Hand-over after the customer visit

The customer supplies floor-care machines to a large appliance manufacturer, which sells them under its own label and reopens the price every year. They need a robot vacuum cleaner that also mops, with a lidar turret on top and a plain charging dock. It sells in the lower middle of the market, so cost weighs heavily. Volume is 50,000 a year. So that next year's price talks aren't lost to one vendor, motors, bearings and cells should be common sizes with more than one source.

What they asked for:
- No more than 400 mm across, brushes not counted; passes under furniture 115 mm off the floor; robot no heavier than 3.5 kg dry.
- 4,000 Pa of suction with the inlet sealed.
- At least 250 ml of dust and 180 ml of water, 0.3 kg together.
- 14.4 V, like the rest of their range; 40 W average draw and 1.5 hours per charge. One charge should cover 80 m².
- Sees walls 6 m away.
- Sweeps crumbs out of square room corners.
- Crosses 10 mm door strips and doesn't fall down stairs.
- Notices a touch of 5 N anywhere on its front half.
- The owner clears hair from the brushes and any small free-running wheel without tools.
- Dock at most 220 mm wide, 75 mm deep and 115 mm high, standing against a wall. They supply the adapter: 24 V, 0.75 A, 5.5 x 2.1 mm barrel plug. Full again in 8 hours.
- Household safety to IEC 60335; any laser in class 1.

It works indoors on hard floors and short rugs, among hair, grit and spilt water.

Our side: own toolroom, moulding, presses, machining and assembly lines, with regular suppliers for castings, sheet metal, rubber, foam, springs, tube, electronics, coating and printing.

## Design

**What the floor and the corner ask**

I start with loads. The robot will weigh about 3.0 kg dry and 3.3 kg full, or 32 N. The worst drive case is the 10 mm strip with all the weight on the two drive wheels. On a 35 mm wheel the strip's edge lies √(35² − 25²) = 24.5 mm ahead of the axle, so each wheel needs 16.2 N x 24.5 mm = 0.40 N m. In normal running I allow a quarter of the weight for wet cloth and rug: 8 N, or 0.14 N m per wheel.

For speed, a 152 mm roller at 0.3 m/s passes over 246 m² in 1.5 hours. Half of that goes on overlap and turns, which still covers 80 m². Half the speed would not.

A round body of 340 mm can turn on the spot anywhere, but in a square corner it leaves a gap that only a side brush can reach. Its bristle tips run on a radius of 87 mm. With the brush head kept inside the body line, the corner is about 94 mm from the brush axis and the tips miss it. With the axis 163 mm from the body's centre, the corner is 83 mm away and they reach it. The head then stands 12 mm outside the body and would hit walls before the bumper does. So the brush sits on an arm that a wall can push inward by 24 degrees, which brings the head 4 mm inside the line.

**Stacking it under 115 mm**

The lidar must look over the body. The rim is at 84 mm, the beam at about 89 mm and the turret's top at 102 mm. From nose to tail come the caster, battery and blower, then the roller at x = 34 mm, then dust and water. The main board lies ahead of the lidar, over the caster and part of battery and blower.

I consider a bin under a lid in the top. It would cut a large hole in the deck that carries the lidar, and the water tank would need a second way out. Instead, bin, tank and mop come out at the rear as one cassette, released by pinching a latch. The bin measures 48.5 x 183 x 43 mm inside, less the filter's corner, which gives about 300 ml. The tank has some 51 cm² of floor and is 46 mm high, about 215 ml after draft.

For the dock, contacts under the belly would need a tray reaching past the 100 mm deep mop plate, well over the 75 mm allowed. So the dock is an upright box with two sprung contacts at a height of 77 mm, and the robot backs onto them. The adapter's socket points down in a pocket, so the plug lies along the wall.

**Drives**

Each wheel has a common 385 motor and three gear stages of 13:50, 56.9:1 in all. Two stages would need 98-tooth wheels, 60 mm across, and their box would hang about 2 mm off the floor. The drive is rated at 0.2 N m and peaks at 0.5, against 0.14 and 0.40 needed. On the strip the last mesh carries 0.40 N m / 15 mm = 27 N on 3.9 mm of a 0.6 module tooth. With a form factor of 0.33 that is 35 MPa, and 43 at the motor's peak, against a static strength of some 60 for acetal. Normal running gives 12 MPa; fatigue and wear need a life test. Wheel load and tooth force act beyond opposite ends of the two sintered bushes, whose middles are 8 mm apart. The inner bush takes most: (27 x 18.75 + 16.2 x 4.5) / 8 = 72 N, or 2 MPa, which is little at this speed.

The gearbox is itself the swing arm. A spring presses the raised tyre down with about 8 N, and the arm can drop it by 26 mm. In normal running a rib of the hood, right over the axle, carries the weight.

The side brush uses the same clusters behind a flat 500-size motor, rated at 0.06 N m at 120 rpm. The arm's spring pulls 3.6 N at 31 mm, or 0.11 N m, about twice that drag, so in normal sweeping the brush can't fold its own arm in. A jam at the peak of 0.2 N m can.

The roller uses the 385 motor again at 6.4:1, for 1,250 rpm. If 3 N of head weight lies on the brush with friction of 0.5, it needs 3 x 0.5 x 0.020 = 0.03 N m, against 0.04 rated. The head floats about its motor's axis, 1.6 mm down and 4 mm up, and a soft rubber skirt joins it to the bin.

The lidar head turns at 300 rpm on a 6805 bearing. A 6:1 round belt and a 300-size motor give the 3 mN m it is rated for. Power reaches the head through a coil pair, so there are no sliding contacts.

**Air and energy**

The blower is bought complete, rated at 4,000 Pa. It sits behind the filter and draws only clean air. The duct's foam gasket is squeezed from 4.8 to about 3.4 mm against the bin, with the latch's play taken up. Exhaust leaves through a foam wall and the left grille.

Fan 20 W, roller 8, wheels 5, side brush 2 and electronics 5 make 40 W. Keeping 15% to get home, I need 40 x 1.5 / 0.85 = 71 Wh. Four 21700 cells of 5 Ah in series give 72 Wh at 14.4 V. Four 18650 cells of 3.5 Ah would stop after little more than an hour.

**Materials and tools at 50,000 a year**

Nearly every plastic piece is injection moulded, with walls mostly between 1.5 and 2.5 mm and 0.7 degrees of draft. Most hidden structure is ABS. Housing, bumper and gearboxes are PC-ABS, for knocks. Windows are dark PC that infrared passes. Chassis pillars are cored from below so that they don't sink, and the bottom cover closes many of the holes. There are twelve moulded gears per robot, six of them the same cluster, so one tool makes 300,000 a year. The motor pinions are hobbed brass, which runs better against acetal at up to 8,000 rpm than acetal would. Axles are cold headed, contacts are stamped bronze and gaskets are die-cut foam.

**Leads, assembly, service**

The wheel, roller and side-brush motors all lie on the axis about which their gearbox swings, so their leads only twist. The leads to the main board end in keyed sockets round its edge.

Assembly is mostly from above. Closed gearboxes drop into the chassis, hoods are screwed over the wheels, and springs are hooked on through the hood roofs. Side arm, blower, ducts and board follow, then the cassette, the upper housing with nine screws from below, and the lidar. The bumper slides on from the front, its lower strips lock it, and the top plate snaps over the lidar's screws. Battery, roller, guard and side brush go in from underneath.

**Check against the note**

- Size: met. About 352 mm across the protruding brush head, and 102 mm high.
- Mass: 3.0 kg dry by estimate; to be weighed.
- Suction: not shown. The blower is rated at just 4,000 Pa, so any leak brings the inlet below that. Leakage at the seals is to be tested, and the blower's rating raised to cover it.
- Dust and water: met, about 300 and 215 ml. At the pump's full 5 ml/min the water lasts only 43 minutes, so the controller runs it for 28 seconds in each minute. That is 2.3 ml/min, and lasts 92 minutes.
- 14.4 V: met. 80 m²: met on paper, with 123 m² after overlap and turns; to be tested on rugs. 40 W and 1.5 hours: not shown, since my estimates add up to exactly 40 W and leave 1 Wh spare. If the measured draw is higher, the fan's normal setting must come down.
- Range: met, the head is rated for 8 m, except for narrow blind strips behind the turret cap's three posts.
- Corners: to be tested. The tips reach the corner with 4 mm to spare. If they curled up they would pass it almost 3 mm above the floor and miss fine crumbs, so the tufts leave their arms 6 degrees downward. They start 2.4 mm up and would drop 5.2 mm over their 50 mm, to 2.8 mm below the floor, so the floor bends them flat and the tips drag on it. What that drag takes from their reach is to be tested.
- Door strips: missed as drawn, and my main worry. Wheel torque is enough, but at the strip's edge the tyres need a friction of 24.5 / 25, or about 1; the caster, 14 mm in radius, must climb 10 mm, the belly cover clears exactly 10 mm, the side brush's stud hangs at 3 mm, the roller guard's rear bar at 3.8 mm, and the mop plate's raised front edge starts at only 7.5 mm. A skid ahead of the caster must lift the nose, and the side brush with it, onto the strip. The guard needs a slope that starts above 10 mm. The mop plate has only 2 mm between that height and the belly, so its slope must be moulded on the chassis, just ahead of it. Their room and the tyres' grip have to be worked out, then tested.
- Stairs: the front sensors look 25 mm ahead of the trailing caster's contact, 83 ms at full speed; braking is to be tested. No sensor looks down at the rear, so the controller backs up only over floor that the robot has driven over or seen since it was last lifted. It comes to the dock nose first and stops 30 mm short of the contacts. Then it draws back half a metre on its own track, turns on the spot and backs in along the dock's middle beam, which reaches both rear receivers only from 0.42 m or more. The nose is 182 mm from the axle and the charging plates 145, so the axle ends 182 + 30 - 145 = 67 mm beyond where it first stopped. The outer front sensors, in line with the wheels, have seen the floor as far as 89 mm beyond that point. This too is to be tested. There is no brake; the driver shorts the motors. A wheel's own thrust can also push its arm down and trip the drop switch, so the controller ignores the switch while that wheel's motor current is high; a wheel that hangs free draws little.
- Touch: straight ahead the springs give 2.9 N and the switches 0.7 N at closing, 3.6 N plus friction. The flanks miss the 5 N: their diamond-shaped guide slots make it 3.6 x 1.8 / 1.6 = 4.1 N, and friction of 0.2 about 6 N. They need softer springs or slots with more sideways travel, and are then to be tested. A touch on the protruding brush head alone is missed, since it only folds the arm. So is one on the turret, which has no switch. The arm needs a switch that closes as it folds, which from ahead takes 0.11 N m / 54 mm = 2 N. A push from the side runs along the arm and can't fold it, so the pivot must give a little onto a second switch. The turret needs a sprung cap over a third; since the cap also holds the lidar, its mounting must be worked out.
- Hair without tools: met for the brushes, missed for the caster's wheel. The roller's guard snaps off and the caster pulls out, but its wheel stays on a pressed pin, with hair beside the hub out of reach. That pin must come out by hand. A screw in the side brush would need a driver, so the brush pulls off its hexagon: a soft lip in its hub, 3.3 mm wide inside, snaps over a stud with a 4.2 mm head. Two slides in the gear's tool form the stud's neck. The snap's hold is to be tested.
- Grit and spilt water: not shown. The gears are boxed and a film under the key caps keeps spills off the board. But the battery's cover needs a seal, the gap round the turret a drain, and the bin a way to keep water from filter and blower.
- Dock: met, 198 x 65 x 102 mm with its contacts out. Charging at 0.8 A takes 6.3 hours plus the taper; to be tested.
- Second sources: met for bearings, cells and all motors but the blower's. Blower and lidar head are tied to their mounts. A second maker must be found who builds the blower to the same mounts and rating.
- Laser class 1: met by the bought head. IEC 60335: to be tested.
- Cost: not costed; that must be done before release. The pump is welded into the cassette, which saves a seal but makes tray, tank and pump one spare part.

The model that follows doesn't yet have the skid and slopes for door strips, the switches for side arm and turret, the more sensitive bumper flanks, the stronger blower, the caster's removable pin or the guards against water. I won't release it before they are in. The blower's second maker can come later, in time for next year's price talks.

design.py (build123d, millimetres) builds the pieces and their assembly, and ends with product, the parts list, where each made piece names the folder of its shop programs. Its other words: bodies: what moves as one, the first standing still; joins: how the copies of a body hold; joints: a tree, each at 0 in the pose drawn; stops: copies that meet at the end of a range; couples: gears, screws, belts and cables; followers: pushed along until they touch; rolls: how it runs on the floor; springs: their two ends; cables: drawn only; order: each copy with the way it comes from, and how far; show: about six seconds of the product at work; along: threaded on before the wire is fixed; bends: pressed aside as the other moves; in_place: wound, tied or threaded where it sits; yearly: how many are made in a year; spec: the ratings, loads, sizes and flows of such a product; drives: what moves each axis; tools: tool points with their payload. Part 1 of 4:

FILE: design.py
"""Robot vacuum and mop with a lidar turret, and its charging dock. The nose points to -x, the left side to -y."""
import math

from build123d import *


DRAFT, PIN_DRAFT, LAND = 0.7, 0.55, 2.8  # LAND: the length over which a seat has no draft
WALL, SKIN_WALL, RIB = 2.2, 2.5, 1.5
PILOT, CLEAR = 2.4, 3.2  # holes for 2.9 tapping screws
FINE_PILOT, FINE_CLEAR = 1.8, 2.4  # holes for 2.2 tapping screws
SIDES = (-1, 1)  # left, right


def sin(angle):
    return math.sin(math.radians(angle))


def cos(angle):
    return math.cos(math.radians(angle))


def lean(height, angle=DRAFT):
    return height * math.tan(math.radians(angle))


def polar(radius, angle, at=(0, 0)):
    return at[0] + radius * cos(angle), at[1] + radius * sin(angle)


def both(*places):
    return [(x, side * y) for x, y in places for side in SIDES]


# Skin
BODY_R, SKIN_LEAN = 170, 4.5
STRIP_Z, SEAM_Z, RIM_Z = 17.2, 27, 84
SHELL_Z, SHELL_PARTING, SHELL_X = 20.5, 24.4, 1
DECK_LOW, DECK_Z, DECK_R = 76, 78.5, 153.4  # the deck's edge stops the top of the bumper
DECK_RIBS_X, DECK_RIBS_Y, DECK_RIB_Z = (34, 58, 82, 106, 126), (30, 60, 92), 72
PLATE_R, TOP_Z = 155, 81
PLATE_GROOVES, GROOVE_SPAN = (116, 120.5, 125, 129.5), 72
PLATE_HOOK_X, PLATE_HOOK_Y, PLATE_LEDGE_Z = 85, 112, 70
KEY_IN, KEY_OUT, KEY_SPAN = 96, 112.5, 14.4
KEY_ANGLES = (180 - KEY_SPAN / 2, 180 + KEY_SPAN / 2)
KEY_STEM_R, KEY_ROOT_R, KEY_ARM_Z = 104, 72, 71.6
SEAL_Z, SEAL_T, SEAL_LAP = DECK_Z - 0.15, 0.1, 5  # the film between the keys and their caps
KEY_PEGS, KEY_PEG_HOLE = both((KEY_STEM_R, 6)), 2.1
GRILLE_ANGLE, GRILLE_HALF, GRILLE_COLUMNS = 300, 50, 12
GRILLE_ROWS, GRILLE_PITCH, GRILLE_PANELS = 5, (7, 3.8), (39, 61.5)
BAND_Z = 66.6  # the shell bridges the cassette above this height
CHARGE_Y, CHARGE_X, CHARGE_Z, CHARGE_SCREW_X = 71, 156, 68.6, 146
CHARGE_PLATE, CHARGE_REACH, CHARGE_TAIL = (13, 10), 10.6, 3.5  # its face, and from the screw to face and tail
RECEIVER_Y, RECEIVER_Z = 22, 71.5  # one on each side of the centre line
DECK_LEAD, CHARGE_LEAD_Z, REAR_LEAD_Z = 1.4, 68.3, 70  # the leads that cross the cassette
CHARGE_RUNS = [((72, 19 + side), (112, side * CHARGE_Y)) for side in SIDES]

# Bumper
BUMPER_END, BUMPER_TRAVEL, END_BEVEL = -5, 4, 1.2
BUMPER_BOSS_R, BUMPER_BOSS_TOP = 165.2, 36
LONG_STRIP_SCREWS, SHORT_STRIP_SCREWS = (166, 194, 228, 263), (97, 124)
STRIP_IN, STRIP_FLOOR, STRIP_SEAT = 152, 19.4, 25
GUIDE_X, GUIDE_Y, GUIDE_D, BUMPER_SWAY = -27, 152, 4, 1.8
WINDOW_LOW, WINDOW_TOP, SIDE_WINDOW_ANGLE = 39, 64, 245.5
FRONT_WINDOW = [(-35.5, WINDOW_LOW, 3), (35.5, WINDOW_LOW, 3), (36.5, WINDOW_TOP, 3), (-36.5, WINDOW_TOP, 3)]
SIDE_WINDOW = [(-30, WINDOW_LOW, 4), (31, WINDOW_LOW, 4), (24, WINDOW_TOP, 5), (-32.5, WINDOW_TOP, 4)]
PANEL_LOW, PANEL_CREST, PANEL_TOP, PANEL_RISE, PANEL_BEVEL = 30.5, 34.5, 82.8, 0.6, 1.3  # the bevel's width is in degrees
PANEL = [(30, 26), (32, 28.8), (35, 30.8), (39, 32.3), (44, 33.5), (73, 37.7), (76.5, 38.7), (78.5, 40.3), (79.5, 43), (83, 52)]  # z, and degrees from the nose to its edge
NOTCH_TOP, NOTCH_ANGLE = 34.4, 130
RETURN_Y, RETURN_Z, RETURN_FRONT, RETURN_BACK = 46, 42.5, -158.8, -143  # bumper springs
PUSHER_Y, PUSHER_X, PUSHER_GAP = 42, -147, 0.3

# Chassis
CHASSIS_X = BUMPER_TRAVEL  # concentric with the bumper when that is pressed
BELLY_Z, FLOOR_Z, BELLY_R = 12, 14.2, 148
LEDGE_Z, LEDGE_TOP, CHASSIS_R = 20, 22.2, 161
RAMP_X, RAMP_R, RAMP_RUN = 30, 158, 15  # the nose is a cone of 28 degrees, which rides up a sill
REAR_TOWER = (96, 105)
TOWERS, TOWER_TOP = both((20, 151.5), REAR_TOWER) + [(-78, 84), (60, 113), (-124, -70), (-101, -104), (60, -128)], 66
BATTERY_X, BATTERY_Y, BATTERY, CELL_D = -41.5, 36.5, (86, 72, 22), 21.3
BATTERY_ROOF = 36.5
COVER_SCREWS, COVER_X, COVER_Z = [(-89.3, 10), (-68, 76.5), (-14, -3.6), (-6, 76.5), (-98, -62), (-24, -62)], 4.4, 10
COVER_BOSS_TOP, COVER_HEAD = 20.5, 3.8
RIB_PITCH, RIB_TOP = 18, 23
FRONT_CLIFF = (-148, 24)  # 25 ahead of where the caster touches the floor
CLIFFS, CLIFF_LEVELS = both(FRONT_CLIFF, (-77, 109)), (LEDGE_Z, LEDGE_Z, BELLY_Z, BELLY_Z)
WALL_SENSOR, SENSOR_Z = (-78, 129), 45
SPEAKER, BATTERY_LEAD = (-45, 36), (-73.5, 27)
FOAM_R, BAFFLE_X, BAY_WALL_TOP = 154, 30, 45

# Gearboxes. Each has its origin on the motor's face, z into the box and x toward the output.
MODULE, PINION_TEETH, WHEEL_TEETH, SHIFT, BACKLASH = 0.6, 13, 50, 0.3, 0.06
FIRST_TEETH, IDLER_TEETH, ROLLER_TEETH = 36, 34, 30  # in the roller's drive
STAGE = 19  # centre distance of 13 and 50 teeth, with 0.1 for moulded teeth
REACH = 3 * STAGE
FIRST_X, IDLER_X, ROLLER_REACH = 14.8, 29.2, 48.5
BOX_R, BOX_FLOOR, BOX_DEPTH, LID_T = 18.3, 2, 15, 1.8
LID_Z = BOX_DEPTH + LID_T
PLANES = (2.5, 6.7, 10.8)  # where the wheels of the three stages begin
ARM_SCREWS = [(-12.5, 0), (47.5, -15.9), (47.5, 15.9)]
ROLLER_LID_SCREWS = [(-12.5, 0), (38, -11.6), (38, 11.6)]
# Motor faces: boss, axis to screw, shaft, axis to the shaft's flat
FACE_385, FACE_500, FACE_300 = (10, 8, 2.3, 0.85), (6.2, 8.5, 2, 0.8), (6, 8.5, 2, 0.8)
PINION_Z, PINION_WIDTH = 2.3, 5
PINION_PLAY = 0.025
PIN_Z, PIN_END, PIN_HOLE = 1.1, 17.1, 2.06  # the gear pins are shut in between blind holes in tub and lid
AXLE_D, AXLE_HEX, AXLE_END, AXLE_SHOULDER, AXLE_COLLAR = 5.95, 5, -14.5, -9.4, 5.1
BUSH_Z = (-9, -1)

# Wheels
WHEEL_R, WHEEL_WIDTH, WHEEL_MID, RIM_R, TREADS = 35, 18, -10.5, 31.5, 18
AXLE_X, ARM_Y, DROP = 12, 120.5, 27
PIVOT_X, PIVOT_Z = AXLE_X - REACH, WHEEL_R
HORN_R, HORN_PEG, FINGER_R = 26, 4.5, 34.5
WELL = (-65.8, 50.3, 99.5, 140)
HOOD_TOP, HOOD_WALL = 74.2, 2.2
HOOD_SCREWS, HOOD_DOWELS, DOWEL_D = [(-42, 146), (42, 146), (-66, 93.5)], [(-36, 144.5), (36, 144.5)], 2.4
SPRING_SLOT = (-57, 35, 126.3, 133.5)  # the spring is hooked on through the hood's roof
ANCHOR = (42, 129.4)
DROP_SWITCH = (-29.4, 117.8)

# Roller
ROLLER_X, ROLLER_R, ROLLER_LEFT, ROLLER_RIGHT, CORE_R = 34, 20, -75, 77, 11.5
SINK, FLOAT = 2, 5  # the head's weight lies on its brush; it can sink 1.6 below the floor's level, and rise 4
ROLLER_SLOPE = -math.degrees(math.asin((PIVOT_Z - ROLLER_R) / ROLLER_REACH))
FLOAT_X = ROLLER_X - ROLLER_REACH * cos(ROLLER_SLOPE)
HOUSING_LEFT, HOUSING_RIGHT, HOUSING_Z, HOUSING_HALF = -78, 94.5, 6, 24
HOUSING_SCREWS = [(21, 46), (51, 39)]  # x, z
FLOAT_PEG_Z = 32
GUARD_HOOKS, GUARD_CATCH, GUARD_HALF, GUARD_BARS = (-45, 64), 17, 16, (-25, 27)
THROAT_Y, THROAT_Z, THROAT_X, THROAT_HALF, THROAT_LOW = 22, 37, 58.8, 26, 30
SPOUT_X, SPOUT, INLET_TOP = 66, (THROAT_HALF + 2, 10), 47.5  # its end, its half width and half height; the top of the bin's inlet
MOUTH_X, MOUTH_COLLAR, MOUTH_LENGTH, MOUTH_FLARE, MOUTH_WALL = 60, 7, 12.3, 46, 1.2

# Side brush
SIDE_PIVOT, SIDE_ANGLE, SIDE_SWING, SIDE_TOP = (-113, 42), 110, 24, 33.2
BRUSH = polar(REACH, SIDE_ANGLE, SIDE_PIVOT)
BRUSH_ANGLES, BRUSH_ARM, BRUSH_TUFT, BRUSH_SWEEP = (141, 261, 21), 42, 50, -38
BRUSH_TOP, BRUSH_SEAT, BRUSH_ELBOW_Z, BRUSH_SLOPE = 12.6, 7.2, 2.4, 15
BRUSH_RIM, BRUSH_FLOOR = 14.5, BRUSH_SEAT - 1.8
BRUSH_STUD, BRUSH_LIP = (1.6, 2.1), BRUSH_FLOOR - 1  # radius of the stud's neck and head; the underside of the soft lip that snaps over it
SIDE_PEG, SIDE_ANCHOR, SIDE_SPRING_Z, SIDE_PLAY = 34, (-144, 59), 41.5, 0.3

# Caster and front bracket
CASTER_X, CASTER_R, CASTER_TRAIL, CASTER_POSE = -129, 14, 6, 235
CASTER_PIN_D, CASTER_PIN_HALF = 3, 13.8
DOME_R, BRACKET_Z, BRACKET_TOP, STEM_TOP = 21.5, 36.3, 38.3, 44
STEM_GROOVE, GRIP_WIRE, GRIP_D = (3.2, STEM_TOP + 0.1, STEM_TOP + 1), 0.5, 4.9  # the groove's diameter and ends, and the ring in it
BRACKET_SCREWS = both((-141, 33)) + [(-95, 24)]
FRONT_SENSORS = both((-143, 11))

# Fan and duct
FAN, FAN_R, FAN_TOP, FAN_SEAT = (-72, -39), 36, 48, 24
SLEEVE_LENGTH, SLEEVE_FLANGE = 5.5, 0.8
FAN_EARS = [polar(41.5, angle) for angle in (20, 160, 268)]
NOZZLE = (0.5 - FAN_R, -15, 26, 40)  # the blower's outlet: x from its axis, and z
DUCT_Z, DUCT_TOP, DUCT_HALF, DUCT_END, DUCT_WALL = 50, 62, 22, 67.15, 1.5
DUCT_LOW, DUCT_SLOPE, OUTLET = 42.5, (46, 62), (-58, -22, 45, 57.5)  # the floor falls toward the bin's outlet: y and z
DUCT_SCREWS = [(-34, -12), (-4, -12)]
RISER_Y, EXHAUST_INNER, EXHAUST_SIDE, EXHAUST_END, EXHAUST_X, EXHAUST_TOP = -77.5, -64, -96.6, -101, (-112, 53, 67.5), 70
EXHAUST_STEPS, EXHAUST_SUMP = ((-83, 23.5), (-62, 46), (90, 55)), (-83, 38)  # up to that x the floor lies at that z; beyond that y it falls again
EXHAUST_SCREWS = [(-86, -101.5), (60, -107)]

# Lidar
LIDAR_X, CAP_R, CAP_TOP, CAP_LOW, DISC_R = -21, 36, 102, 93, 29.5
CAP_POSTS, CAP_RING, DRUM_R, DRUM_TOP = (0, 120, 240), 38.2, 32, 98.4
DRUM_EYES = [(7.5, 6), (-5, 10)]  # y and width of the openings for laser and lens
LIDAR_SCREWS, EAR_Z, EAR_TOP = [polar(46, angle) for angle in CAP_POSTS], 72.2, 75.2  # cap to base
MOUNT_R, MOUNT_ANGLES = 44, (95, 215, 335)  # cap to deck
LIDAR_MOUNTS = [polar(MOUNT_R, angle) for angle in MOUNT_ANGLES]
LIDAR_Z, BEARING_Z, PLATTER_Z, BELT_Z = 65, 68, 76.8, 70.4
LIDAR_MOTOR_ANGLE, BELT_CENTRES, BIG_PULLEY, SMALL_PULLEY = 60, 46, 60, 10
LIDAR_MOTOR = polar(BELT_CENTRES, LIDAR_MOTOR_ANGLE)
DRUM_SCREWS, HEAD_SCREWS = [polar(24.3, angle) for angle in (60, 180 + 120)], both((0, 24.3))

# Main board
BOARD, BOARD_Z, BOARD_T = (-143, -64, -58, 58), 65, 1.6
BOARD_SCREWS = [(-124, -46), (-99, -2), (-72, 50), (-136, 26)]
BUMP_SWITCH = (-137, PUSHER_Y)
# where each socket's mouth lies on the board's edge, and the bearing toward which it opens
SOCKETS = {**{name: (x, BOARD[2], 270) for name, x in (("left sensors", -121), ("fan", -106), ("left wheel", -86), ("roller", -70))},
           **{name: (x, BOARD[3], 90) for name, x in (("right sensors", -130), ("brush", -119), ("battery", -107), ("right wheel", -88))},
           **{name: (BOARD[1], y, 0) for name, y in (("rear", -6), ("lidar", 6.5), ("charge", 19), ("speaker", 29))}}
# each socket's family, and its nets from pin 1 on; the fan has two contacts for each pole
PINS = {
    "battery": ("Micro-Fit", ["GND", "NTC", "PACK"]),
    "charge": ("PH", ["DOCK", "GND"]),
    "fan": ("PH", ["VBAT", "VBAT", "GND", "GND", "FAN_PWM", "FAN_SPEED"]),
    "roller": ("PH", ["ROLLER_OUT1", "ROLLER_OUT2"]),
    "brush": ("PH", ["BRUSH_OUT1", "BRUSH_OUT2"]),
    "lidar": ("GH", ["+5V", "SPIN", "+5V_L", "GND", "LIDAR_DATA", "LIDAR_INDEX"]),
    "rear": ("GH", ["+5V", "PUMP", "+3V3_S", "GND", "L_BEACON", "R_BEACON"]),
    "speaker": ("GH", ["VOICE1", "VOICE2"]),
    **{f"{hand} wheel": ("PH", [f"{s}_OUT1", f"{s}_OUT2", "+3V3_S", "GND", f"{s}_HALL_A", f"{s}_HALL_B", f"{s}_DROP", "GND"]) for hand, s in (("left", "L"), ("right", "R"))},
    **{f"{hand} sensors": ("GH", ["+3V3_S", "GND", f"{s}_CLIFF1", f"{s}_CLIFF2", f"{s}_FRONT", f"{s}_WALL"]) for hand, s in (("left", "L"), ("right", "R"))},
}
PIN_PITCH = {"Micro-Fit": 3, "PH": 2, "GH": 1.25}

# Cassette and mop
BAY_X, BAY_HALF, TRAY_Z, TRAY_TOP, CASSETTE_TOP = 68, 98, 14.3, 16.3, 64.4
BIN_X, BIN_BACK, BIN_HALF, BIN_TOP, BIN_WALL = 70.3, 122.8, 93.5, 62.6, 2  # the tank backs the bin against its seals
BIN_RIM, BIN_CATCH, LID_SEAL = BIN_TOP - 1.35, 10, 2
FILTER_X, FILTER_Y, FILTER = BIN_X + 11, -56, (10, 70, 43)
FILTER_WEB, FILTER_GASKET, FILTER_GAP = 4, 3, 1.9  # the foam frame before the filter: free and squeezed
TANK_X, DRY_HALF, FILL = 123, 18, (141, 42)
PUMP_X, PAD_X = 137, 135
PUMP_SCREWS, TUBE_X, TUBE_Z, TUBE_NOTCH = both((PUMP_X, 11.5)), PUMP_X + 5.2, TRAY_TOP + 2.1, 3
LATCH_X, LATCH_Z, LATCH_HALF, LATCH_TRAVEL = 156, 39, 13, 3.2
GRIPS = ((20, 33), (LATCH_Z - 1, 57))  # the windows for forefinger and thumb
MOP_X, MOP_R, MOP_Z, MOP_TOP, MOP_HOOK = 69, 171, 3, 18.5, (156, 13)
DRIPS = (-66, -22, 22, 66)
BAY_FLOOR_END, TONGUE_Y, TONGUE = 108, 80, (9, 16, 2.4)  # reach, width and stem of the mop plate's tongues
CLOTH_T, MOP_LIP = 4, (4.5, 135)  # the raised front edge: its height and half its length

# Dock: the origin is on the floor, under the middle of the face
DOCK_X, DOCK_Y = 320, 25
DOCK_HALF, DOCK_DEPTH, DOCK_TOP, DOCK_LOW, DOCK_DRAFT = 99, 48, 102, 1.5, 0.55
DOCK_RIM, FACE_LOW, FACE_TOP, FACE_DEPTH = 99.8, 36, 99.65, 25
CONTACT_Z, CONTACT_OUT, CONTACT_TRAVEL, STRIP_T, BEND_R = 77, 17, 4, 0.4, 1.5
PLUNGER = (9, 19)
SLEEVE_X, DOCK_BOARD_X = 10, 15.8
DOCK_BOARD, DOCK_BOARD_SCREWS = (168, 36), [(y, z) for y in (-55, 55) for z in (-12, 12)]
DOCK_TOWERS, DOCK_TOWER_TOP, DOCK_FEET = both((33, 45)), 88, both((10, 84), (34, 84))
LEAD_Z, LEAD_HOLE, LEAD_PAD = -6.5, 3, 62  # the contacts' leads pass the board and are soldered from behind
POCKET_X, JACK_X, JACK_Z, JACK_WALL, LAMP_X = 28, 38, 52, 2.4, 12  # the socket points down, so that a straight plug lies along the wall
BEAMS, BEAM_Y, MASK, MASK_PEG = (-10, 0, 10), 2, (22, 6, 13.3), (25, 2.4)  # the emitters on the board; half width, half height and depth of their mask


# Sketches and features that many pieces use

def outline(corners):
    """A polygon; a third number rounds that corner."""
    with BuildSketch() as sketch:
        points = [corner[:2] for corner in corners]
        area = sum(a[0] * b[1] - b[0] * a[1] for a, b in zip(points, points[1:] + points[:1]))
        Polygon(*(points if area > 0 else points[::-1]), align=None)
        for x, y, radius in (corner for corner in corners if len(corner) > 2 and corner[2]):
            fillet(sketch.vertices().sort_by_distance((x, y, 0))[0], radius)
    return sketch.sketch


def rect(x0, x1, y0, y1, radius=0):
    return outline([(x0, y0, radius), (x1, y0, radius), (x1, y1, radius), (x0, y1, radius)])


def disc(x, y, diameter):
    with BuildSketch() as sketch:
        with Locations((x, y)):
            Circle(diameter / 2)
    return sketch.sketch


def hexagon(flats):
    with BuildSketch() as sketch:
        RegularPolygon(flats / 2, 6, major_radius=False)
    return sketch.sketch


def link(a, b, ra, rb=None):
    """Two circles and their outer tangents."""
    rb = rb or ra
    way = math.degrees(math.atan2(b[1] - a[1], b[0] - a[0]))
    turn = math.degrees(math.acos((ra - rb) / math.dist(a, b)))
    with BuildSketch() as sketch:
        with BuildLine():
            first = ThreePointArc(polar(ra, way + turn, a), polar(ra, way + 180, a), polar(ra, way - turn, a))
            second = ThreePointArc(polar(rb, way - turn, b), polar(rb, way, b), polar(rb, way + turn, b))
            Line(first @ 1, second @ 0)
            Line(second @ 1, first @ 0)
        make_face()
    return sketch.sketch


def grown(sketch, amount):
    with BuildSketch() as larger:
        add(sketch)
        offset(amount=amount)
    return larger.sketch


def prism(sketch, z0, z1, angle=DRAFT):
    """The sketch at z0, extruded to z1; the sides lean in by the angle, or out if it is negative."""
    with BuildPart() as part:
        with BuildSketch(Plane.XY.offset(z0)):
            add(sketch)
        extrude(amount=z1 - z0)
        if angle:
            draft(part.faces().filter_by(Plane.XY, reverse=True), Plane((0, 0, z0), z_dir=(0, 0, z1 - z0)), angle)
    return part.part


def block(x0, x1, y0, y1, z0, z1, radius=0, angle=DRAFT):
    return prism(rect(x0, x1, y0, y1, radius), z0, z1, angle)


def box(x0, x1, y0, y1, z0, z1):
    return block(x0, x1, y0, y1, z0, z1, angle=0)


def turned(profile, at=(0, 0), start=0, sweep=360):
    """A profile of (radius, z) revolved about an upright axis."""
    with BuildPart() as part:
        with BuildSketch(Plane.XZ.rotated((0, 0, start))):
            add(outline(profile))
        revolve(axis=Axis.Z, revolution_arc=sweep)
    return Pos(*at) * part.part


def post(x, y, z0, z1, diameter, angle=DRAFT):
    return turned([(0, z0), (diameter / 2, z0), (diameter / 2 - lean(abs(z1 - z0), angle), z1), (0, z1)], (x, y))


def pin(x, y, z0, z1, diameter):
    return post(x, y, z0, z1, diameter, 0)


def pilot(x, y, z0, z1, diameter=PILOT, angle=PIN_DRAFT):
    """A hole from z0 to z1 with a lead-in at its mouth."""
    way = math.copysign(0.3, z1 - z0)
    return turned([(0, z0), (diameter / 2 + 0.3, z0), (diameter / 2, z0 + way), (diameter / 2 - lean(abs(z1 - z0 - way), angle), z1), (0, z1)], (x, y))


def bore(x, y, z0, z1, diameter):
    return pilot(x, y, z0, z1, diameter, 0)


def seat(radius, mouth, bottom, way=1):
    """The profile of a seat for a bush or bearing, from its lead-in to its shoulder; way is -1 for a spigot."""
    inward = math.copysign(1, bottom - mouth)
    slack = lean(abs(bottom - mouth) - LAND, 1.2)
    return [(radius + way * 0.35, mouth), (radius + way * slack, mouth + 0.4 * inward), (radius, bottom - LAND * inward), (radius, bottom)]


def along(sketch, x0, x1, angle=0):
    """A front view (y, z) extruded along x."""
    return Plane.YZ.location * prism(sketch, x0, x1, angle)


def across(sketch, y0, y1, angle=0):
    """A side view (x, z) extruded along y."""
    return Plane.XZ.location * prism(sketch, -y0, -y1, angle)


def mirrored(*solids):
    """The solids and their images on the other side of the robot."""
    return [*solids, *(solid.mirror(Plane.XZ) for solid in solids)]


def join(*solids):
    add(list(solids))


def cut(*solids):
    add(list(solids), mode=Mode.SUBTRACT)


def keep(solid):
    add(solid, mode=Mode.INTERSECT)


def hook(height, width=8, thick=1.4, barb=0.7, ramp=45):
    """A snap hook standing on z = 0; its barb points to +x and catches at the height. A pull lets it go by its ramp; without one, a finger does."""
    tip, tilt = height + lean(barb, ramp), lean(height)
    top = tip + 2.4
    side = outline([(-thick - 2 * tilt, 0), (-tilt, 0), (0, height), (barb, tip), (barb, tip + 0.4), (-0.5, top), (-thick + 0.05, top)])
    return across(side, -width, width) & block(-5, 5, -width / 2, width / 2, 0, top)


def hook_window(height, plate, width=8, rise=0.8):
    """The window under a hook, through which the mould reaches the barb."""
    return block(-lean(height + plate), 1.6, -width / 2 - 0.4, width / 2 + 0.4, -plate, height + rise)


# Skin

def skin(z):
    return BODY_R - lean(z - SEAM_Z, SKIN_LEAN)


def skin_layer(inner, outer, z0=10, z1=RIM_Z):
    """What lies between two distances from the outer wall; None reaches the axis."""
    inside = [(0, z1), (0, z0)] if inner is None else [(skin(z1) + inner, z1), (skin(z0) + inner, z0)]
    return turned([(skin(z0) + outer, z0), (skin(z1) + outer, z1), *inside])


RIM = [(skin(RIM_Z), RIM_Z, 1.2), (162.7, RIM_Z, 0.8), (161.7, 80.4)]
UNDER_RIM = (skin(74.5) - SKIN_WALL, 74.5)
UNDER_LIP = [(157.5, 76.8), (162.3, 76.4), UNDER_RIM]
BOSS_CONE = [(160, BUMPER_BOSS_TOP - 1), (170, BUMPER_BOSS_TOP)]


def panel():
    """The raised field round the front window. Its bevelled edge sweeps up the cheeks and out into the rim."""
    brow = PANEL_TOP - 1.3
    layer = turned([(skin(PANEL_LOW) - 0.4, PANEL_LOW), (skin(PANEL_LOW), PANEL_LOW), (skin(PANEL_CREST) + PANEL_RISE, PANEL_CREST),
                    (skin(brow) + PANEL_RISE, brow), (skin(PANEL_TOP), PANEL_TOP), (skin(PANEL_TOP) - 0.4, PANEL_TOP)], start=120, sweep=120)
    with BuildPart() as field:
        for z, angle in PANEL:
            cheek = [polar(skin(z) + rises * PANEL_RISE, 180 - angle + rises * PANEL_BEVEL) for rises in (-1, 2)]
            with BuildSketch(Plane.XY.offset(z)):
                add(outline([(x, side * y) for side in SIDES for x, y in [*cheek, (-200, 60)][::side]]))
        loft(ruled=True)
    return layer & field.part


def flank(angle, corners):
    """Corners of (sideways, z) on the left wall at that bearing, as they are seen from the side."""
    return outline([(skin(z) * cos(angle - math.degrees(math.asin(s / skin(z)))), z, *radius) for s, z, *radius in corners])


def through_front(sketch, angle=0):
    return along(sketch, -155, -180, angle)


def through_flank(sketch, angle=0):
    return across(sketch, -105, -180, angle)


def side_point(x, y, swing=0):
    """A point of the side arm, seen from above."""
    return polar(y, SIDE_ANGLE - swing + 90, polar(x, SIDE_ANGLE - swing, SIDE_PIVOT))


def arm_notch():
    """The opening in bumper and strip through which the side arm reaches out."""
    return outline([side_point(10, 23.5), polar(140, NOTCH_ANGLE), polar(200, NOTCH_ANGLE), side_point(85, 23.5)])


def end_bevels(x, way):
    """The bevels on the outer edges at the gap between bumper and housing; way points into the piece."""
    with BuildPart() as bevel:
        for z in (SHELL_Z, RIM_Z):
            with BuildSketch(Plane.XY.offset(z)):
                add(outline([(x + way * (lean(z - SHELL_Z) + a), skin(z) - b) for a, b in ((END_BEVEL + 1, -1), (-1, -1), (-1, END_BEVEL + 1))]))
        loft(ruled=True)
    return mirrored(bevel.part)


def make_bumper():
    with BuildPart() as bumper:
        join(turned([(BODY_R, SEAM_Z), *RIM, (160, 78.3), (157.5, 78.2), *UNDER_LIP, (BODY_R - SKIN_WALL, SEAM_Z)], start=90, sweep=180))
        keep(across(outline([(-200, 20), (BUMPER_END, 20), (BUMPER_END - lean(64), RIM_Z + 0.1, 5), (-200, RIM_Z + 0.1)]), -200, 200))
        cut(*end_bevels(BUMPER_END, -1))
        join(panel())
        boss = prism(link((BUMPER_BOSS_R, 0), (166.5, 0), 2.3), SEAM_Z, BUMPER_BOSS_TOP + 1, -DRAFT)
        boss &= turned([(170, SEAM_Z), (160, SEAM_Z), *BOSS_CONE], start=-5, sweep=10)
        screws = LONG_STRIP_SCREWS + SHORT_STRIP_SCREWS
        join(*[Rot(0, 0, angle) * boss for angle in screws])
        seat = along(disc(RETURN_Y, RETURN_Z, 6.4), RETURN_FRONT - 2.6, RETURN_FRONT, 1)
        peg = along(disc(RETURN_Y, RETURN_Z, 5.3), RETURN_FRONT, RETURN_FRONT + 3, 1)  # grips the spring's end coil
        switch_z = BOARD_Z + BOARD_T + SWITCH_T / 2
        pusher = along(rect(PUSHER_Y - 3.5, PUSHER_Y + 3.5, switch_z - 1, switch_z + 1), -159.9, PUSHER_X, DRAFT)
        join(*mirrored(seat, peg, pusher))
        cut(*[pilot(*polar(BUMPER_BOSS_R, angle), SEAM_Z, BUMPER_BOSS_TOP - 2.2, FINE_PILOT) for angle in screws])
        cut(through_front(outline(FRONT_WINDOW)), *mirrored(through_flank(flank(SIDE_WINDOW_ANGLE, SIDE_WINDOW))), prism(arm_notch(), SEAM_Z, NOTCH_TOP))
    return bumper.part


STRIP_TOP = [(169.8, SEAM_Z), (168.2, SEAM_Z), (167.9, 21.7, 2), (164.5, STRIP_FLOOR), (STRIP_IN, STRIP_FLOOR)]
STRIP_PARTING = SEAM_Z - 0.6


def strip_counterbores(screws):
    return [post(*polar(BUMPER_BOSS_R, angle), STRIP_Z - 1, STRIP_SEAT, 4.9) for angle in screws]


def bumper_strip(side, screws):
    """The lower edge of the bumper, which reaches under the chassis and carries a guide post."""
    with BuildPart() as strip:
        join(turned([(170.5, STRIP_PARTING), *STRIP_TOP, (STRIP_IN, STRIP_Z), (170, STRIP_Z, 5)], start=90 if side > 0 else 145, sweep=45 if side > 0 else 125))
        keep(across(outline([(-200, STRIP_Z - 0.1), (BUMPER_END - 0.5, STRIP_Z - 0.1, 7), (BUMPER_END, 30), (-200, 30)]), -200, 200))
        cut(prism(arm_notch(), STRIP_Z - 1, 30))
        if side < 0:
            cut(block(FRONT_CLIFF[0] - 9, -130, -FRONT_CLIFF[1] - 9, FRONT_CLIFF[1] + 9, 10, 30, 4, 0))  # room for the caster and the cliff sensors
        bosses = [post(*polar(BUMPER_BOSS_R, angle), STRIP_FLOOR - 0.5, SEAM_Z, 7.4) for angle in screws]
        join(*bosses, post(GUIDE_X, side * GUIDE_Y, STRIP_FLOOR, 24, GUIDE_D))
        cut(*strip_counterbores(screws), *[pin(*polar(BUMPER_BOSS_R, angle), STRIP_SEAT, SEAM_Z, FINE_CLEAR) for angle in screws])
    return strip.part


def make_long_bumper_strip():
    return bumper_strip(-1, LONG_STRIP_SCREWS)


def make_short_bumper_strip():
    return bumper_strip(1, SHORT_STRIP_SCREWS)


def pane(opening, through, face):
    """An infrared window with a flange that is bonded behind the bumper."""
    with BuildPart() as window:
        join(face & through(grown(opening, -0.25)))
        join(skin_layer(-SKIN_WALL - 1.2, -SKIN_WALL - 0.02) & through(grown(opening, 2)))
        cut(skin_layer(None, -1.7) & through(grown(opening, -1.8)))
    return window.part


def make_front_window():
    low, top = PANEL_CREST, PANEL_TOP
    return pane(outline(FRONT_WINDOW), through_front, turned([(skin(low) - 3, low), (skin(low) + PANEL_RISE - 0.2, low), (skin(top) + PANEL_RISE - 0.2, top), (skin(top) - 3, top)]))


def make_left_window():
    return pane(flank(SIDE_WINDOW_ANGLE, SIDE_WINDOW), through_flank, skin_layer(-3, -0.1))


def make_right_window():
    with BuildPart() as window:
        add(make_left_window())
        mirror(about=Plane.XZ, mode=Mode.REPLACE)
    return window.part


def key_outline(gap, span=KEY_SPAN):
    with BuildSketch() as sketch:
        Circle(KEY_OUT + gap)
        Circle(KEY_IN - gap, mode=Mode.SUBTRACT)
        half = span / 2 + math.degrees(gap / KEY_STEM_R)
        add(outline([(0, 0), polar(150, -half), polar(150, half)]), mode=Mode.INTERSECT)
        fillet(sketch.vertices(), 2 + gap if span > KEY_SPAN else 1.5)
    return sketch.sketch


def bay_opening():
    return block(110, 200, -BAY_HALF - 1, BAY_HALF + 1, 15, BAND_Z)


def charge_pad_rooms():
    return mirrored(block(138, CHARGE_X - 2, CHARGE_Y - 5, CHARGE_Y + 5, BAND_Z - 1, DECK_LOW, 1), block(138, 170, CHARGE_Y - 7.2, CHARGE_Y + 7.2, BAND_Z - 1, CHARGE_Z),
                    block(CHARGE_X - 1, 170, CHARGE_Y - 7.2, CHARGE_Y + 7.2, BAND_Z - 1, CHARGE_Z + 1))


def shell_room():
    return turned([(0, DECK_LOW), (162.3, DECK_LOW), UNDER_RIM, (skin(10) - SKIN_WALL, 10), (0, 10)])


def grille():
    """Two sunken fields of staggered holes."""
    def opening(s, z, half, height, radius=0):
        return through_flank(flank(GRILLE_ANGLE, [(s + a * half, z + b * height / 2, radius) for a, b in ((-1, -1), (1, -1), (1, 1), (-1, 1))]))

    step, rise = GRILLE_PITCH
    fields = [skin_layer(-0.5, 3) & opening(0, z, GRILLE_HALF, 20.8, 2.5) for z in GRILLE_PANELS]
    places = [((column - (GRILLE_COLUMNS - 1) / 2) * step + (1.2 if row % 2 else -1.2), z + (row - GRILLE_ROWS // 2) * rise)
              for z in GRILLE_PANELS for row in range(GRILLE_ROWS) for column in range(GRILLE_COLUMNS)]
    return fields, [opening(s, z, 2.1, 2.2) for s, z in places]


def lidar_pockets():
    """The opening for the turret, and a sunken seat for each of the cap's ears."""
    pocket = prism(link((36, 0), (MOUNT_R, 0), 5.1), DECK_Z, EAR_Z)
    return [Pos(LIDAR_X, 0) * solid for solid in (post(0, 0, DECK_Z, EAR_Z - 2, 2 * CAP_RING + 1), *[Rot(0, 0, angle) * pocket for angle in MOUNT_ANGLES])]


def lidar_way():
    """What the lidar's arms and motor need to be lifted out through the deck."""
    lobes = [link(polar(30, angle), place, 8, 5.6) for angle, place in zip(CAP_POSTS, LIDAR_SCREWS)] + [link((0, 0), LIDAR_MOTOR, 16.5, 14)]
    return [Pos(LIDAR_X, 0) * prism(lobe, DECK_LOW, DECK_Z, 0) for lobe in lobes]


def lead_forks():
    """Pairs of prongs into which the leads are pressed, so that they can't sag onto the sliding cassette."""
    forks = [(70, SOCKETS["rear"][1], 0, REAR_LEAD_Z, 3), *[(142, side * RECEIVER_Y, 0, REAR_LEAD_Z, 1) for side in SIDES]]
    for (x0, y0), (x1, y1) in CHARGE_RUNS:
        forks += [(x0 + share * (x1 - x0), y0 + share * (y1 - y0), math.degrees(math.atan2(y1 - y0, x1 - x0)), CHARGE_LEAD_Z, 1) for share in (0.12, 0.72)]
    return [Pos(x, y) * Rot(0, 0, angle) * prong for x, y, angle, z, leads in forks
            for prong in mirrored(block(-2, 2, leads * DECK_LEAD / 2 - lean(DECK_LOW - z - 1), leads * DECK_LEAD / 2 + RIB, DECK_LOW, z - 1.5))]


def make_upper_housing():
    with BuildPart() as housing:
        join(turned([(0, SHELL_Z), (169.4, SHELL_Z), (skin(SHELL_PARTING), SHELL_PARTING), *RIM, (160.3, DECK_Z), (0, DECK_Z)], start=-90, sweep=180))
        keep(across(outline([(SHELL_X, SHELL_Z - 0.1, 4), (200, SHELL_Z - 0.1), (200, RIM_Z + 0.1), (SHELL_X + lean(64), RIM_Z + 0.1, 4.5)]), -200, 200))
        cut(*end_bevels(SHELL_X, 1))
        join(pin(0, 0, DECK_LOW, DECK_Z, 2 * DECK_R), *mirrored(block(146, CHARGE_X, CHARGE_Y - 7, CHARGE_Y + 7, CHARGE_Z, DECK_Z, 1.5)))
        cut(shell_room(), bay_opening(), *charge_pad_rooms())
        for cuts in grille():  # cut from the side, as the mould's slides draw
            cut(*mirrored(*cuts))
        # under the deck
        lidar = [(LIDAR_X + x, y) for x, y in LIDAR_MOUNTS]
        cup = prism(link((36, 0), (MOUNT_R, 0), 6.9), DECK_LOW, EAR_Z - 2)
        keys = [polar(KEY_ROOT_R, angle) for angle in KEY_ANGLES]
        contacts = both((CHARGE_SCREW_X, CHARGE_Y))
        ledges = [block(x - 5, x + 5, PLATE_HOOK_Y + 0.1, PLATE_HOOK_Y + 1.7, DECK_LOW, PLATE_LEDGE_Z) for x in (-PLATE_HOOK_X, PLATE_HOOK_X)]
        guide = block(BAY_X + 4, 135, 84, 85.6, DECK_LOW, CASSETTE_TOP + 0.4)
        first, last, half = DECK_RIBS_X[0], DECK_RIBS_X[-1], DECK_RIBS_Y[-1]
        join(*[block(x - RIB / 2, x + RIB / 2, -half, half, DECK_LOW, DECK_RIB_Z) for x in DECK_RIBS_X],
             *mirrored(*[block(first - 3, last + 3, y - RIB / 2, y + RIB / 2, DECK_LOW, DECK_RIB_Z) for y in DECK_RIBS_Y]))
        join(*[post(x, y, DECK_LOW, TOWER_TOP, 6.4) for x, y in TOWERS], *[Pos(LIDAR_X, 0) * Rot(0, 0, angle) * cup for angle in MOUNT_ANGLES],
             *[post(x, y, EAR_Z - 2, EAR_Z - 8.4, 6.4) for x, y in lidar], *lead_forks(),
             *[post(x, y, DECK_LOW, KEY_ARM_Z + 1.2, 4.8) for x, y in keys], *[post(x, y, DECK_LOW, CHARGE_Z, 4.6) for x, y in contacts],
             post(PAD_X, 0, DECK_LOW, 71, 4.6), *mirrored(*ledges, guide))
        slots = [box(x - 4.6, x + 4.6, PLATE_HOOK_Y - 2.6, PLATE_HOOK_Y + 0.1, DECK_LOW, DECK_Z) for x in (-PLATE_HOOK_X, PLATE_HOOK_X)]
        cut(*[pilot(x, y, TOWER_TOP, DECK_LOW + 0.6) for x, y in TOWERS], *[pilot(x, y, KEY_ARM_Z + 1.2, DECK_Z, FINE_PILOT) for x, y in keys],
            *[pilot(x, y, CHARGE_Z, DECK_LOW, FINE_PILOT) for x, y in contacts], pilot(PAD_X, 0, 71, DECK_LOW + 0.6, FINE_PILOT),
            *lidar_pockets(), *lidar_way(), *[pilot(x, y, EAR_Z, EAR_Z - 7.2) for x, y in lidar], Rot(0, 0, 180) * prism(key_outline(0.6, 2 * KEY_SPAN), DECK_LOW, DECK_Z, 0),
            *mirrored(*slots, along(disc(RECEIVER_Y, RECEIVER_Z, 5.1), 160, 170)))
        cut(Rot(0, 0, 180) * prism(key_outline(SEAL_LAP + 0.3, 2 * KEY_SPAN), SEAL_Z, DECK_Z, 0))
    return housing.part


def plate_hook_places():
    return [Location((x, side * PLATE_HOOK_Y, DECK_Z), (180, 0, -90 * side)) for x in (-PLATE_HOOK_X, PLATE_HOOK_X) for side in SIDES]


def make_top_plate():
    with BuildPart() as plate:
        join(turned([(0, DECK_Z), (PLATE_R, DECK_Z), (PLATE_R, TOP_Z - 0.5), (PLATE_R - 0.5, TOP_Z), (0, TOP_Z)]))
        cut(turned([(0, DECK_Z), (CAP_RING + 0.8, DECK_Z), (CAP_RING + 0.8, TOP_Z - 0.3), (44, TOP_Z - 0.3), (44.5, TOP_Z), (0, TOP_Z)], (LIDAR_X, 0)))
        cut(Rot(0, 0, 180) * prism(key_outline(0.4, 2 * KEY_SPAN), DECK_Z, TOP_Z, 0))
        cut(*[turned([(r - 0.8, TOP_Z), (r - 0.8, TOP_Z - 0.25), (r + 0.8, TOP_Z - 0.25), (r + 0.8, TOP_Z)], start=180 - GROOVE_SPAN / 2, sweep=GROOVE_SPAN) for r in PLATE_GROOVES])
        join(*[place * hook(DECK_Z - PLATE_LEDGE_Z - 0.12, barb=0.8) for place in plate_hook_places()])
    return plate.part


def key_hollow():
    return prism(grown(key_outline(-2), -1.3), KEY_ARM_Z, SEAL_Z - 1.5)


def make_key():
    """A key on its own spring arm, drawn along +x."""
    with BuildPart() as key:
        join(prism(key_outline(-2), KEY_ARM_Z, SEAL_Z), prism(link((KEY_ROOT_R, 0), (KEY_IN + 0.2, 0), 3), KEY_ARM_Z, KEY_ARM_Z + 1.2, 0))
        cut(key_hollow(), pin(KEY_ROOT_R, 0, KEY_ARM_Z, KEY_ARM_Z + 2, FINE_CLEAR), *[bore(x, y, SEAL_Z, SEAL_Z - 1.5, KEY_PEG_HOLE) for x, y in KEY_PEGS])
        join(post(KEY_STEM_R, 0, SEAL_Z - 1.5, BOARD_Z + BOARD_T + TACT_H + 0.05, 2.2))
    return key.part


def make_key_cap():
    """Its pegs pass through the film into the key, and its foot clamps the film round them."""
    foot = SEAL_Z + SEAL_T
    with BuildPart() as cap:
        join(prism(key_outline(-0.15), foot + 0.5, TOP_Z - 0.1), prism(key_outline(-2), foot, foot + 0.5, 0), *[pin(x, y, foot, SEAL_Z - 1.5, KEY_PEG_HOLE - 0.1) for x, y in KEY_PEGS])
    return cap.part


def key_seal_holes():
    return [polar(y, angle + 90, polar(x, angle)) for angle in (-KEY_SPAN / 2, KEY_SPAN / 2) for x, y in KEY_PEGS]


def make_key_seal():
    """A film that is stuck over the deck's opening and keeps a spill off the board; drawn along +x."""
    with BuildPart() as seal:
        with BuildSketch():
            add(key_outline(SEAL_LAP, 2 * KEY_SPAN))
            with Locations(*key_seal_holes()):
                Circle(KEY_PEG_HOLE / 2, mode=Mode.SUBTRACT)
        extrude(amount=SEAL_T)
    return seal.part


def make_charging_plate():
    """Origin at the screw; the tab lies under its boss and the face stands up at +x."""
    (width, height), face, radius = CHARGE_PLATE, CHARGE_REACH + STRIP_T, BEND_R
    with BuildPart() as plate:
        join(across(outline([(-CHARGE_TAIL, -STRIP_T), (face, -STRIP_T, radius + STRIP_T), (face, height), (CHARGE_REACH, height), (CHARGE_REACH, 0, radius), (-CHARGE_TAIL, 0)]), -width / 2, width / 2))
        cut(pin(0, 0, -1, 1, FINE_CLEAR))
    return plate.part


# Lidar; every piece but the motor's pulley has its origin on the turret's axis

def cap_cone(z):
    return CAP_R + lean(CAP_LOW - z, 1.5)


def make_turret_cap():
    with BuildPart() as cap:
        join(turned([(0, CAP_TOP - 1), (DISC_R + 0.5, CAP_TOP - 1), (DISC_R + 0.5, CAP_TOP), (cap_cone(CAP_TOP), CAP_TOP, 2.6), (CAP_R, CAP_LOW),
                     (CAP_R - 2, CAP_LOW), (CAP_R - 2.2, CAP_TOP - 2.8, 1), (0, CAP_TOP - 2.8)]))
        join(turned([(cap_cone(TOP_Z), TOP_Z), (CAP_RING - 0.15, TOP_Z, 0.5), (CAP_RING, EAR_TOP), (CAP_RING, EAR_Z), (cap_cone(EAR_Z), EAR_Z)]))
        wall = turned([(CAP_R - 2, CAP_LOW), (CAP_R, CAP_LOW), (cap_cone(TOP_Z), TOP_Z), (CAP_R + 1, TOP_Z - 1), (CAP_R + 1, EAR_TOP), (CAP_R - 1.6, EAR_TOP)], start=-20, sweep=40)
        leg = wall & block(30, 40, -2.9, 2.9, CAP_LOW, EAR_TOP)
        ear = prism(link((42.5, 0), LIDAR_SCREWS[0], 5.6, 4.5), EAR_Z, EAR_TOP, 0)
        mount = prism(link((41.5, 0), (MOUNT_R, 0), 4.7), EAR_Z, EAR_TOP, 0)
        join(*[Rot(0, 0, angle) * solid for angle in CAP_POSTS for solid in (leg, ear)], *[Rot(0, 0, angle) * mount for angle in MOUNT_ANGLES])
        cut(*[bore(x, y, EAR_TOP, EAR_Z, CLEAR) for x, y in LIDAR_SCREWS + LIDAR_MOUNTS])
    return cap.part


def make_turret_disc():
    with BuildPart() as lid:
        join(turned([(0, CAP_TOP - 1), (DISC_R, CAP_TOP - 1), (DISC_R, CAP_TOP + 0.2, 0.4), (0, CAP_TOP + 0.2)]))
    return lid.part


def make_lidar_base():
    top = LIDAR_Z + 2
    with BuildPart() as base:
        with BuildSketch(Plane.XY.offset(LIDAR_Z)):
            Circle(30)
            add([link((0, 0), place, 12, 5) for place in LIDAR_SCREWS] + [link((0, 0), LIDAR_MOTOR, 16, 13.5)])
        extrude(amount=2)
        join(turned([(0, top), (14.2, top), (14, BEARING_Z), *seat(12.44, BEARING_Z + 7, BEARING_Z, -1)[::-1], (0, BEARING_Z + 7)]),
             *[post(x, y, top, EAR_Z, 6.4) for x, y in LIDAR_SCREWS])
        cut(post(0, 0, BEARING_Z + 7, top, 21.2), pin(0, 0, LIDAR_Z, top, 8), pin(*LIDAR_MOTOR, LIDAR_Z, top, FACE_300[0] + 0.1),
            *[pin(x, y, LIDAR_Z, top, 2.2) for x, y in lidar_motor_screws()], *[pilot(x, y, EAR_Z, LIDAR_Z) for x, y in LIDAR_SCREWS])
    return base.part


def lidar_motor_screws():
    return [polar(FACE_300[1], LIDAR_MOTOR_ANGLE + side * 90, LIDAR_MOTOR) for side in SIDES]


def belt_groove(diameter):
    """A vee of 60 degrees for the 1.5 mm cord, whose middle runs on that diameter."""
    r = diameter / 2
    return [(r + 1, BELT_Z - 1.45), (r - 0.9, BELT_Z - 0.35), (r - 0.9, BELT_Z + 0.35), (r + 1, BELT_Z + 1.45)]


def make_lidar_platter():
    under, rim = BEARING_Z + 7.3, BIG_PULLEY / 2 + 1
    with BuildPart() as platter:
        join(turned([(11, under), (16.9, under), (17, BEARING_Z + 7), *seat(18.57, BEARING_Z, BEARING_Z + 7)[::-1], (20.3, BEARING_Z), (20.45, under),
                     (27.45, under), (27.6, BEARING_Z + 0.2), (rim, BEARING_Z + 0.2), *belt_groove(BIG_PULLEY), (rim, BELT_Z + 2.4), (29.4, BELT_Z + 2.6), (29.4, under - 0.1),
                     (DRUM_R, under), (DRUM_R, PLATTER_Z), (11, PLATTER_Z)]))
        cut(*[pin(x, y, under, PLATTER_Z, FINE_CLEAR) for x, y in DRUM_SCREWS + HEAD_SCREWS])
    return platter.part


def make_lidar_drum():
    with BuildPart() as drum:
        join(turned([(DRUM_R, PLATTER_Z), (DRUM_R - 0.3, DRUM_TOP, 1.8), (0, DRUM_TOP), (0, DRUM_TOP - 1.5), (DRUM_R - 1.8, DRUM_TOP - 1.5), (DRUM_R - 1.5, PLATTER_Z)]))
        join(*[post(x, y, DRUM_TOP - 1.5, PLATTER_Z, 4.7) for x, y in DRUM_SCREWS])
        cut(*[pilot(x, y, PLATTER_Z, PLATTER_Z + 12, FINE_PILOT) for x, y in DRUM_SCREWS])
        cut(*[along(link((y, 82.6 + width / 2), (y, 95.5 - width / 2), width / 2), -40, -25) for y, width in DRUM_EYES])
    return drum.part


def make_motor_pulley():
    """Pressed on, and driven by the shaft's flat."""
    rim, (shaft, flat), low, high = SMALL_PULLEY / 2 + 1, FACE_300[2:], BELT_Z - 2.3, BELT_Z + 2.3
    with BuildPart() as pulley:
        join(turned([(0, low), (rim, low), *belt_groove(SMALL_PULLEY), (rim, high), (0, high)]))
        cut(pin(0, 0, low, high, shaft - 0.06) & box(-2, flat, -2, 2, low, high))
    return pulley.part


# Chassis

def under_chassis():
    """The room below the belly and the ledge."""
    ramp = turned([(RAMP_R, 0), (RAMP_R, BELLY_Z), (RAMP_R + RAMP_RUN, LEDGE_Z), (200, LEDGE_Z), (200, 0)], (RAMP_X, 0))
    return turned([(0, BELLY_Z), (BELLY_R, BELLY_Z), (BELLY_R + 2.3, LEDGE_Z), (260, LEDGE_Z), (260, -40), (0, -40)], (CHASSIS_X, 0)) + ramp

def chassis_pillars():
    """x, y and top of each pillar that takes a screw from above."""
    return [*[(x, y, BOARD_Z) for x, y in BOARD_SCREWS[:3]], *[(x, y, BRACKET_Z) for x, y in BRACKET_SCREWS], *[(x, y, DUCT_Z) for x, y in DUCT_SCREWS],
            *[(x, y, SENSOR_Z) for x, y in both(WALL_SENSOR)], *[(x, y, PIVOT_Z) for x, y in both(*HOOD_SCREWS)], *[(x, y, EXHAUST_TOP) for x, y in EXHAUST_SCREWS]]


def battery_pocket(wall):
    x, y = BATTERY[0] / 2 + 0.8 + wall, BATTERY[1] / 2 + 0.6 + wall
    return block(BATTERY_X - x, BATTERY_X + x, BATTERY_Y - y, BATTERY_Y + y, BELLY_Z, BATTERY_ROOF - 2 + wall, 1.5 + wall)


def chassis_pockets():
    """All that is cored from below."""
    return [battery_pocket(0), turned([(0, BELLY_Z), (DOME_R, BELLY_Z), (DOME_R - 0.3, BRACKET_Z - 2, 1.5), (0, BRACKET_Z - 2)], (CASTER_X, 0)),
            *[post(x, y, BELLY_Z, TOWER_TOP - 2, 7.6) for x, y in TOWERS], *[post(x, y, top - 11.5, BELLY_Z, 3.6, -DRAFT) for x, y, top in chassis_pillars()],
            *[post(x, y, BELLY_Z, 54, 7) for x, y in both(ANCHOR)]]


def well(grow):
    x0, x1, y0, y1 = WELL
    return rect(x0 - grow, x1 + grow, y0 - grow, y1 + grow, 4.5 + grow)


def pivot_seats():
    """The bearings of wheel arm and roller housing, half in the chassis and half in the hood."""
    inner, outer = WELL[2:]
    return [across(disc(PIVOT_X, PIVOT_Z, 31.8), inner - 3, inner + 1), across(disc(PIVOT_X, PIVOT_Z, 8.3), outer - 1, outer + 3),
            across(disc(FLOAT_X, PIVOT_Z, 6.3), inner - 3, inner + 1)]


def floor_ribs():
    """A grid of ribs on all of the floor that nothing stands on or swings over."""
    x0, x1, y0, y1 = WELL
    lines = [k * RIB_PITCH for k in range(-8, 9)]
    rib = block(-RIB / 2, RIB / 2, -150, 150, BELLY_Z + 1, RIB_TOP)
    ribs = [Pos(x, 0) * rib for x in lines if not x1 < x < x1 + 6] + [Pos(0, y) * Rot(0, 0, 90) * rib for y in lines]  # none close behind the wells
    free = [box(3.5, 200, -y0, y0, 0, 30), box(-32, 4, -y0, -36, 0, 30), *mirrored(box(PIVOT_X - 15, PIVOT_X + 15, 74, y0, 0, 30)), pin(*FAN, 0, 30, 40), *mirrored(box(x0 - 1, x1 + 1, y0 - 1, y1 + 1, 0, 30)),
            box(-200, -86.5, 14, 200, 0, 30), *[box(x - 6, x + 6, y - 8, y + 8, 0, 30) for x, y in CLIFFS]]
    return (ribs[0] + ribs[1:] & pin(CHASSIS_X, 0, 0, 30, 2 * BELLY_R + 3)) - free


def exhaust_room_walls():
    """With the left hood and the shell they shut the room behind the left grille."""
    top = DECK_LOW - 0.2
    inside = turned([(0, 10), (skin(10) - SKIN_WALL - 0.5, 10), (UNDER_RIM[0] - 0.5, UNDER_RIM[1] - 0.2), (161.8, top), (0, top)])
    walls = [block(BAY_X + 0.4, 140, -BAY_HALF - 3.2, -BAY_HALF, BELLY_Z, top), block(BAFFLE_X - 1.35, BAFFLE_X + 1.35, -170, -WELL[3] - WALL, BELLY_Z, top)]
    return [wall & inside for wall in walls] + [block(BAFFLE_X - 1.2, BAFFLE_X + 1.2, -WELL[3] - 5, -WELL[3] - 1, BELLY_Z, PIVOT_Z)]


def guide_slot():
    """A diamond: the springs centre the post in its front corner, and a push on the flank drives the bumper back onto its switches."""
    middle, half, sway = GUIDE_X + BUMPER_TRAVEL / 2, BUMPER_TRAVEL / 2 - 0.2, BUMPER_SWAY - 0.2
    path = outline([(middle - half, GUIDE_Y), (middle, GUIDE_Y - sway), (middle + half, GUIDE_Y), (middle, GUIDE_Y + sway)])
    return prism(grown(path, GUIDE_D / 2 + 0.2), LEDGE_Z - 1, LEDGE_TOP + 1, 0)
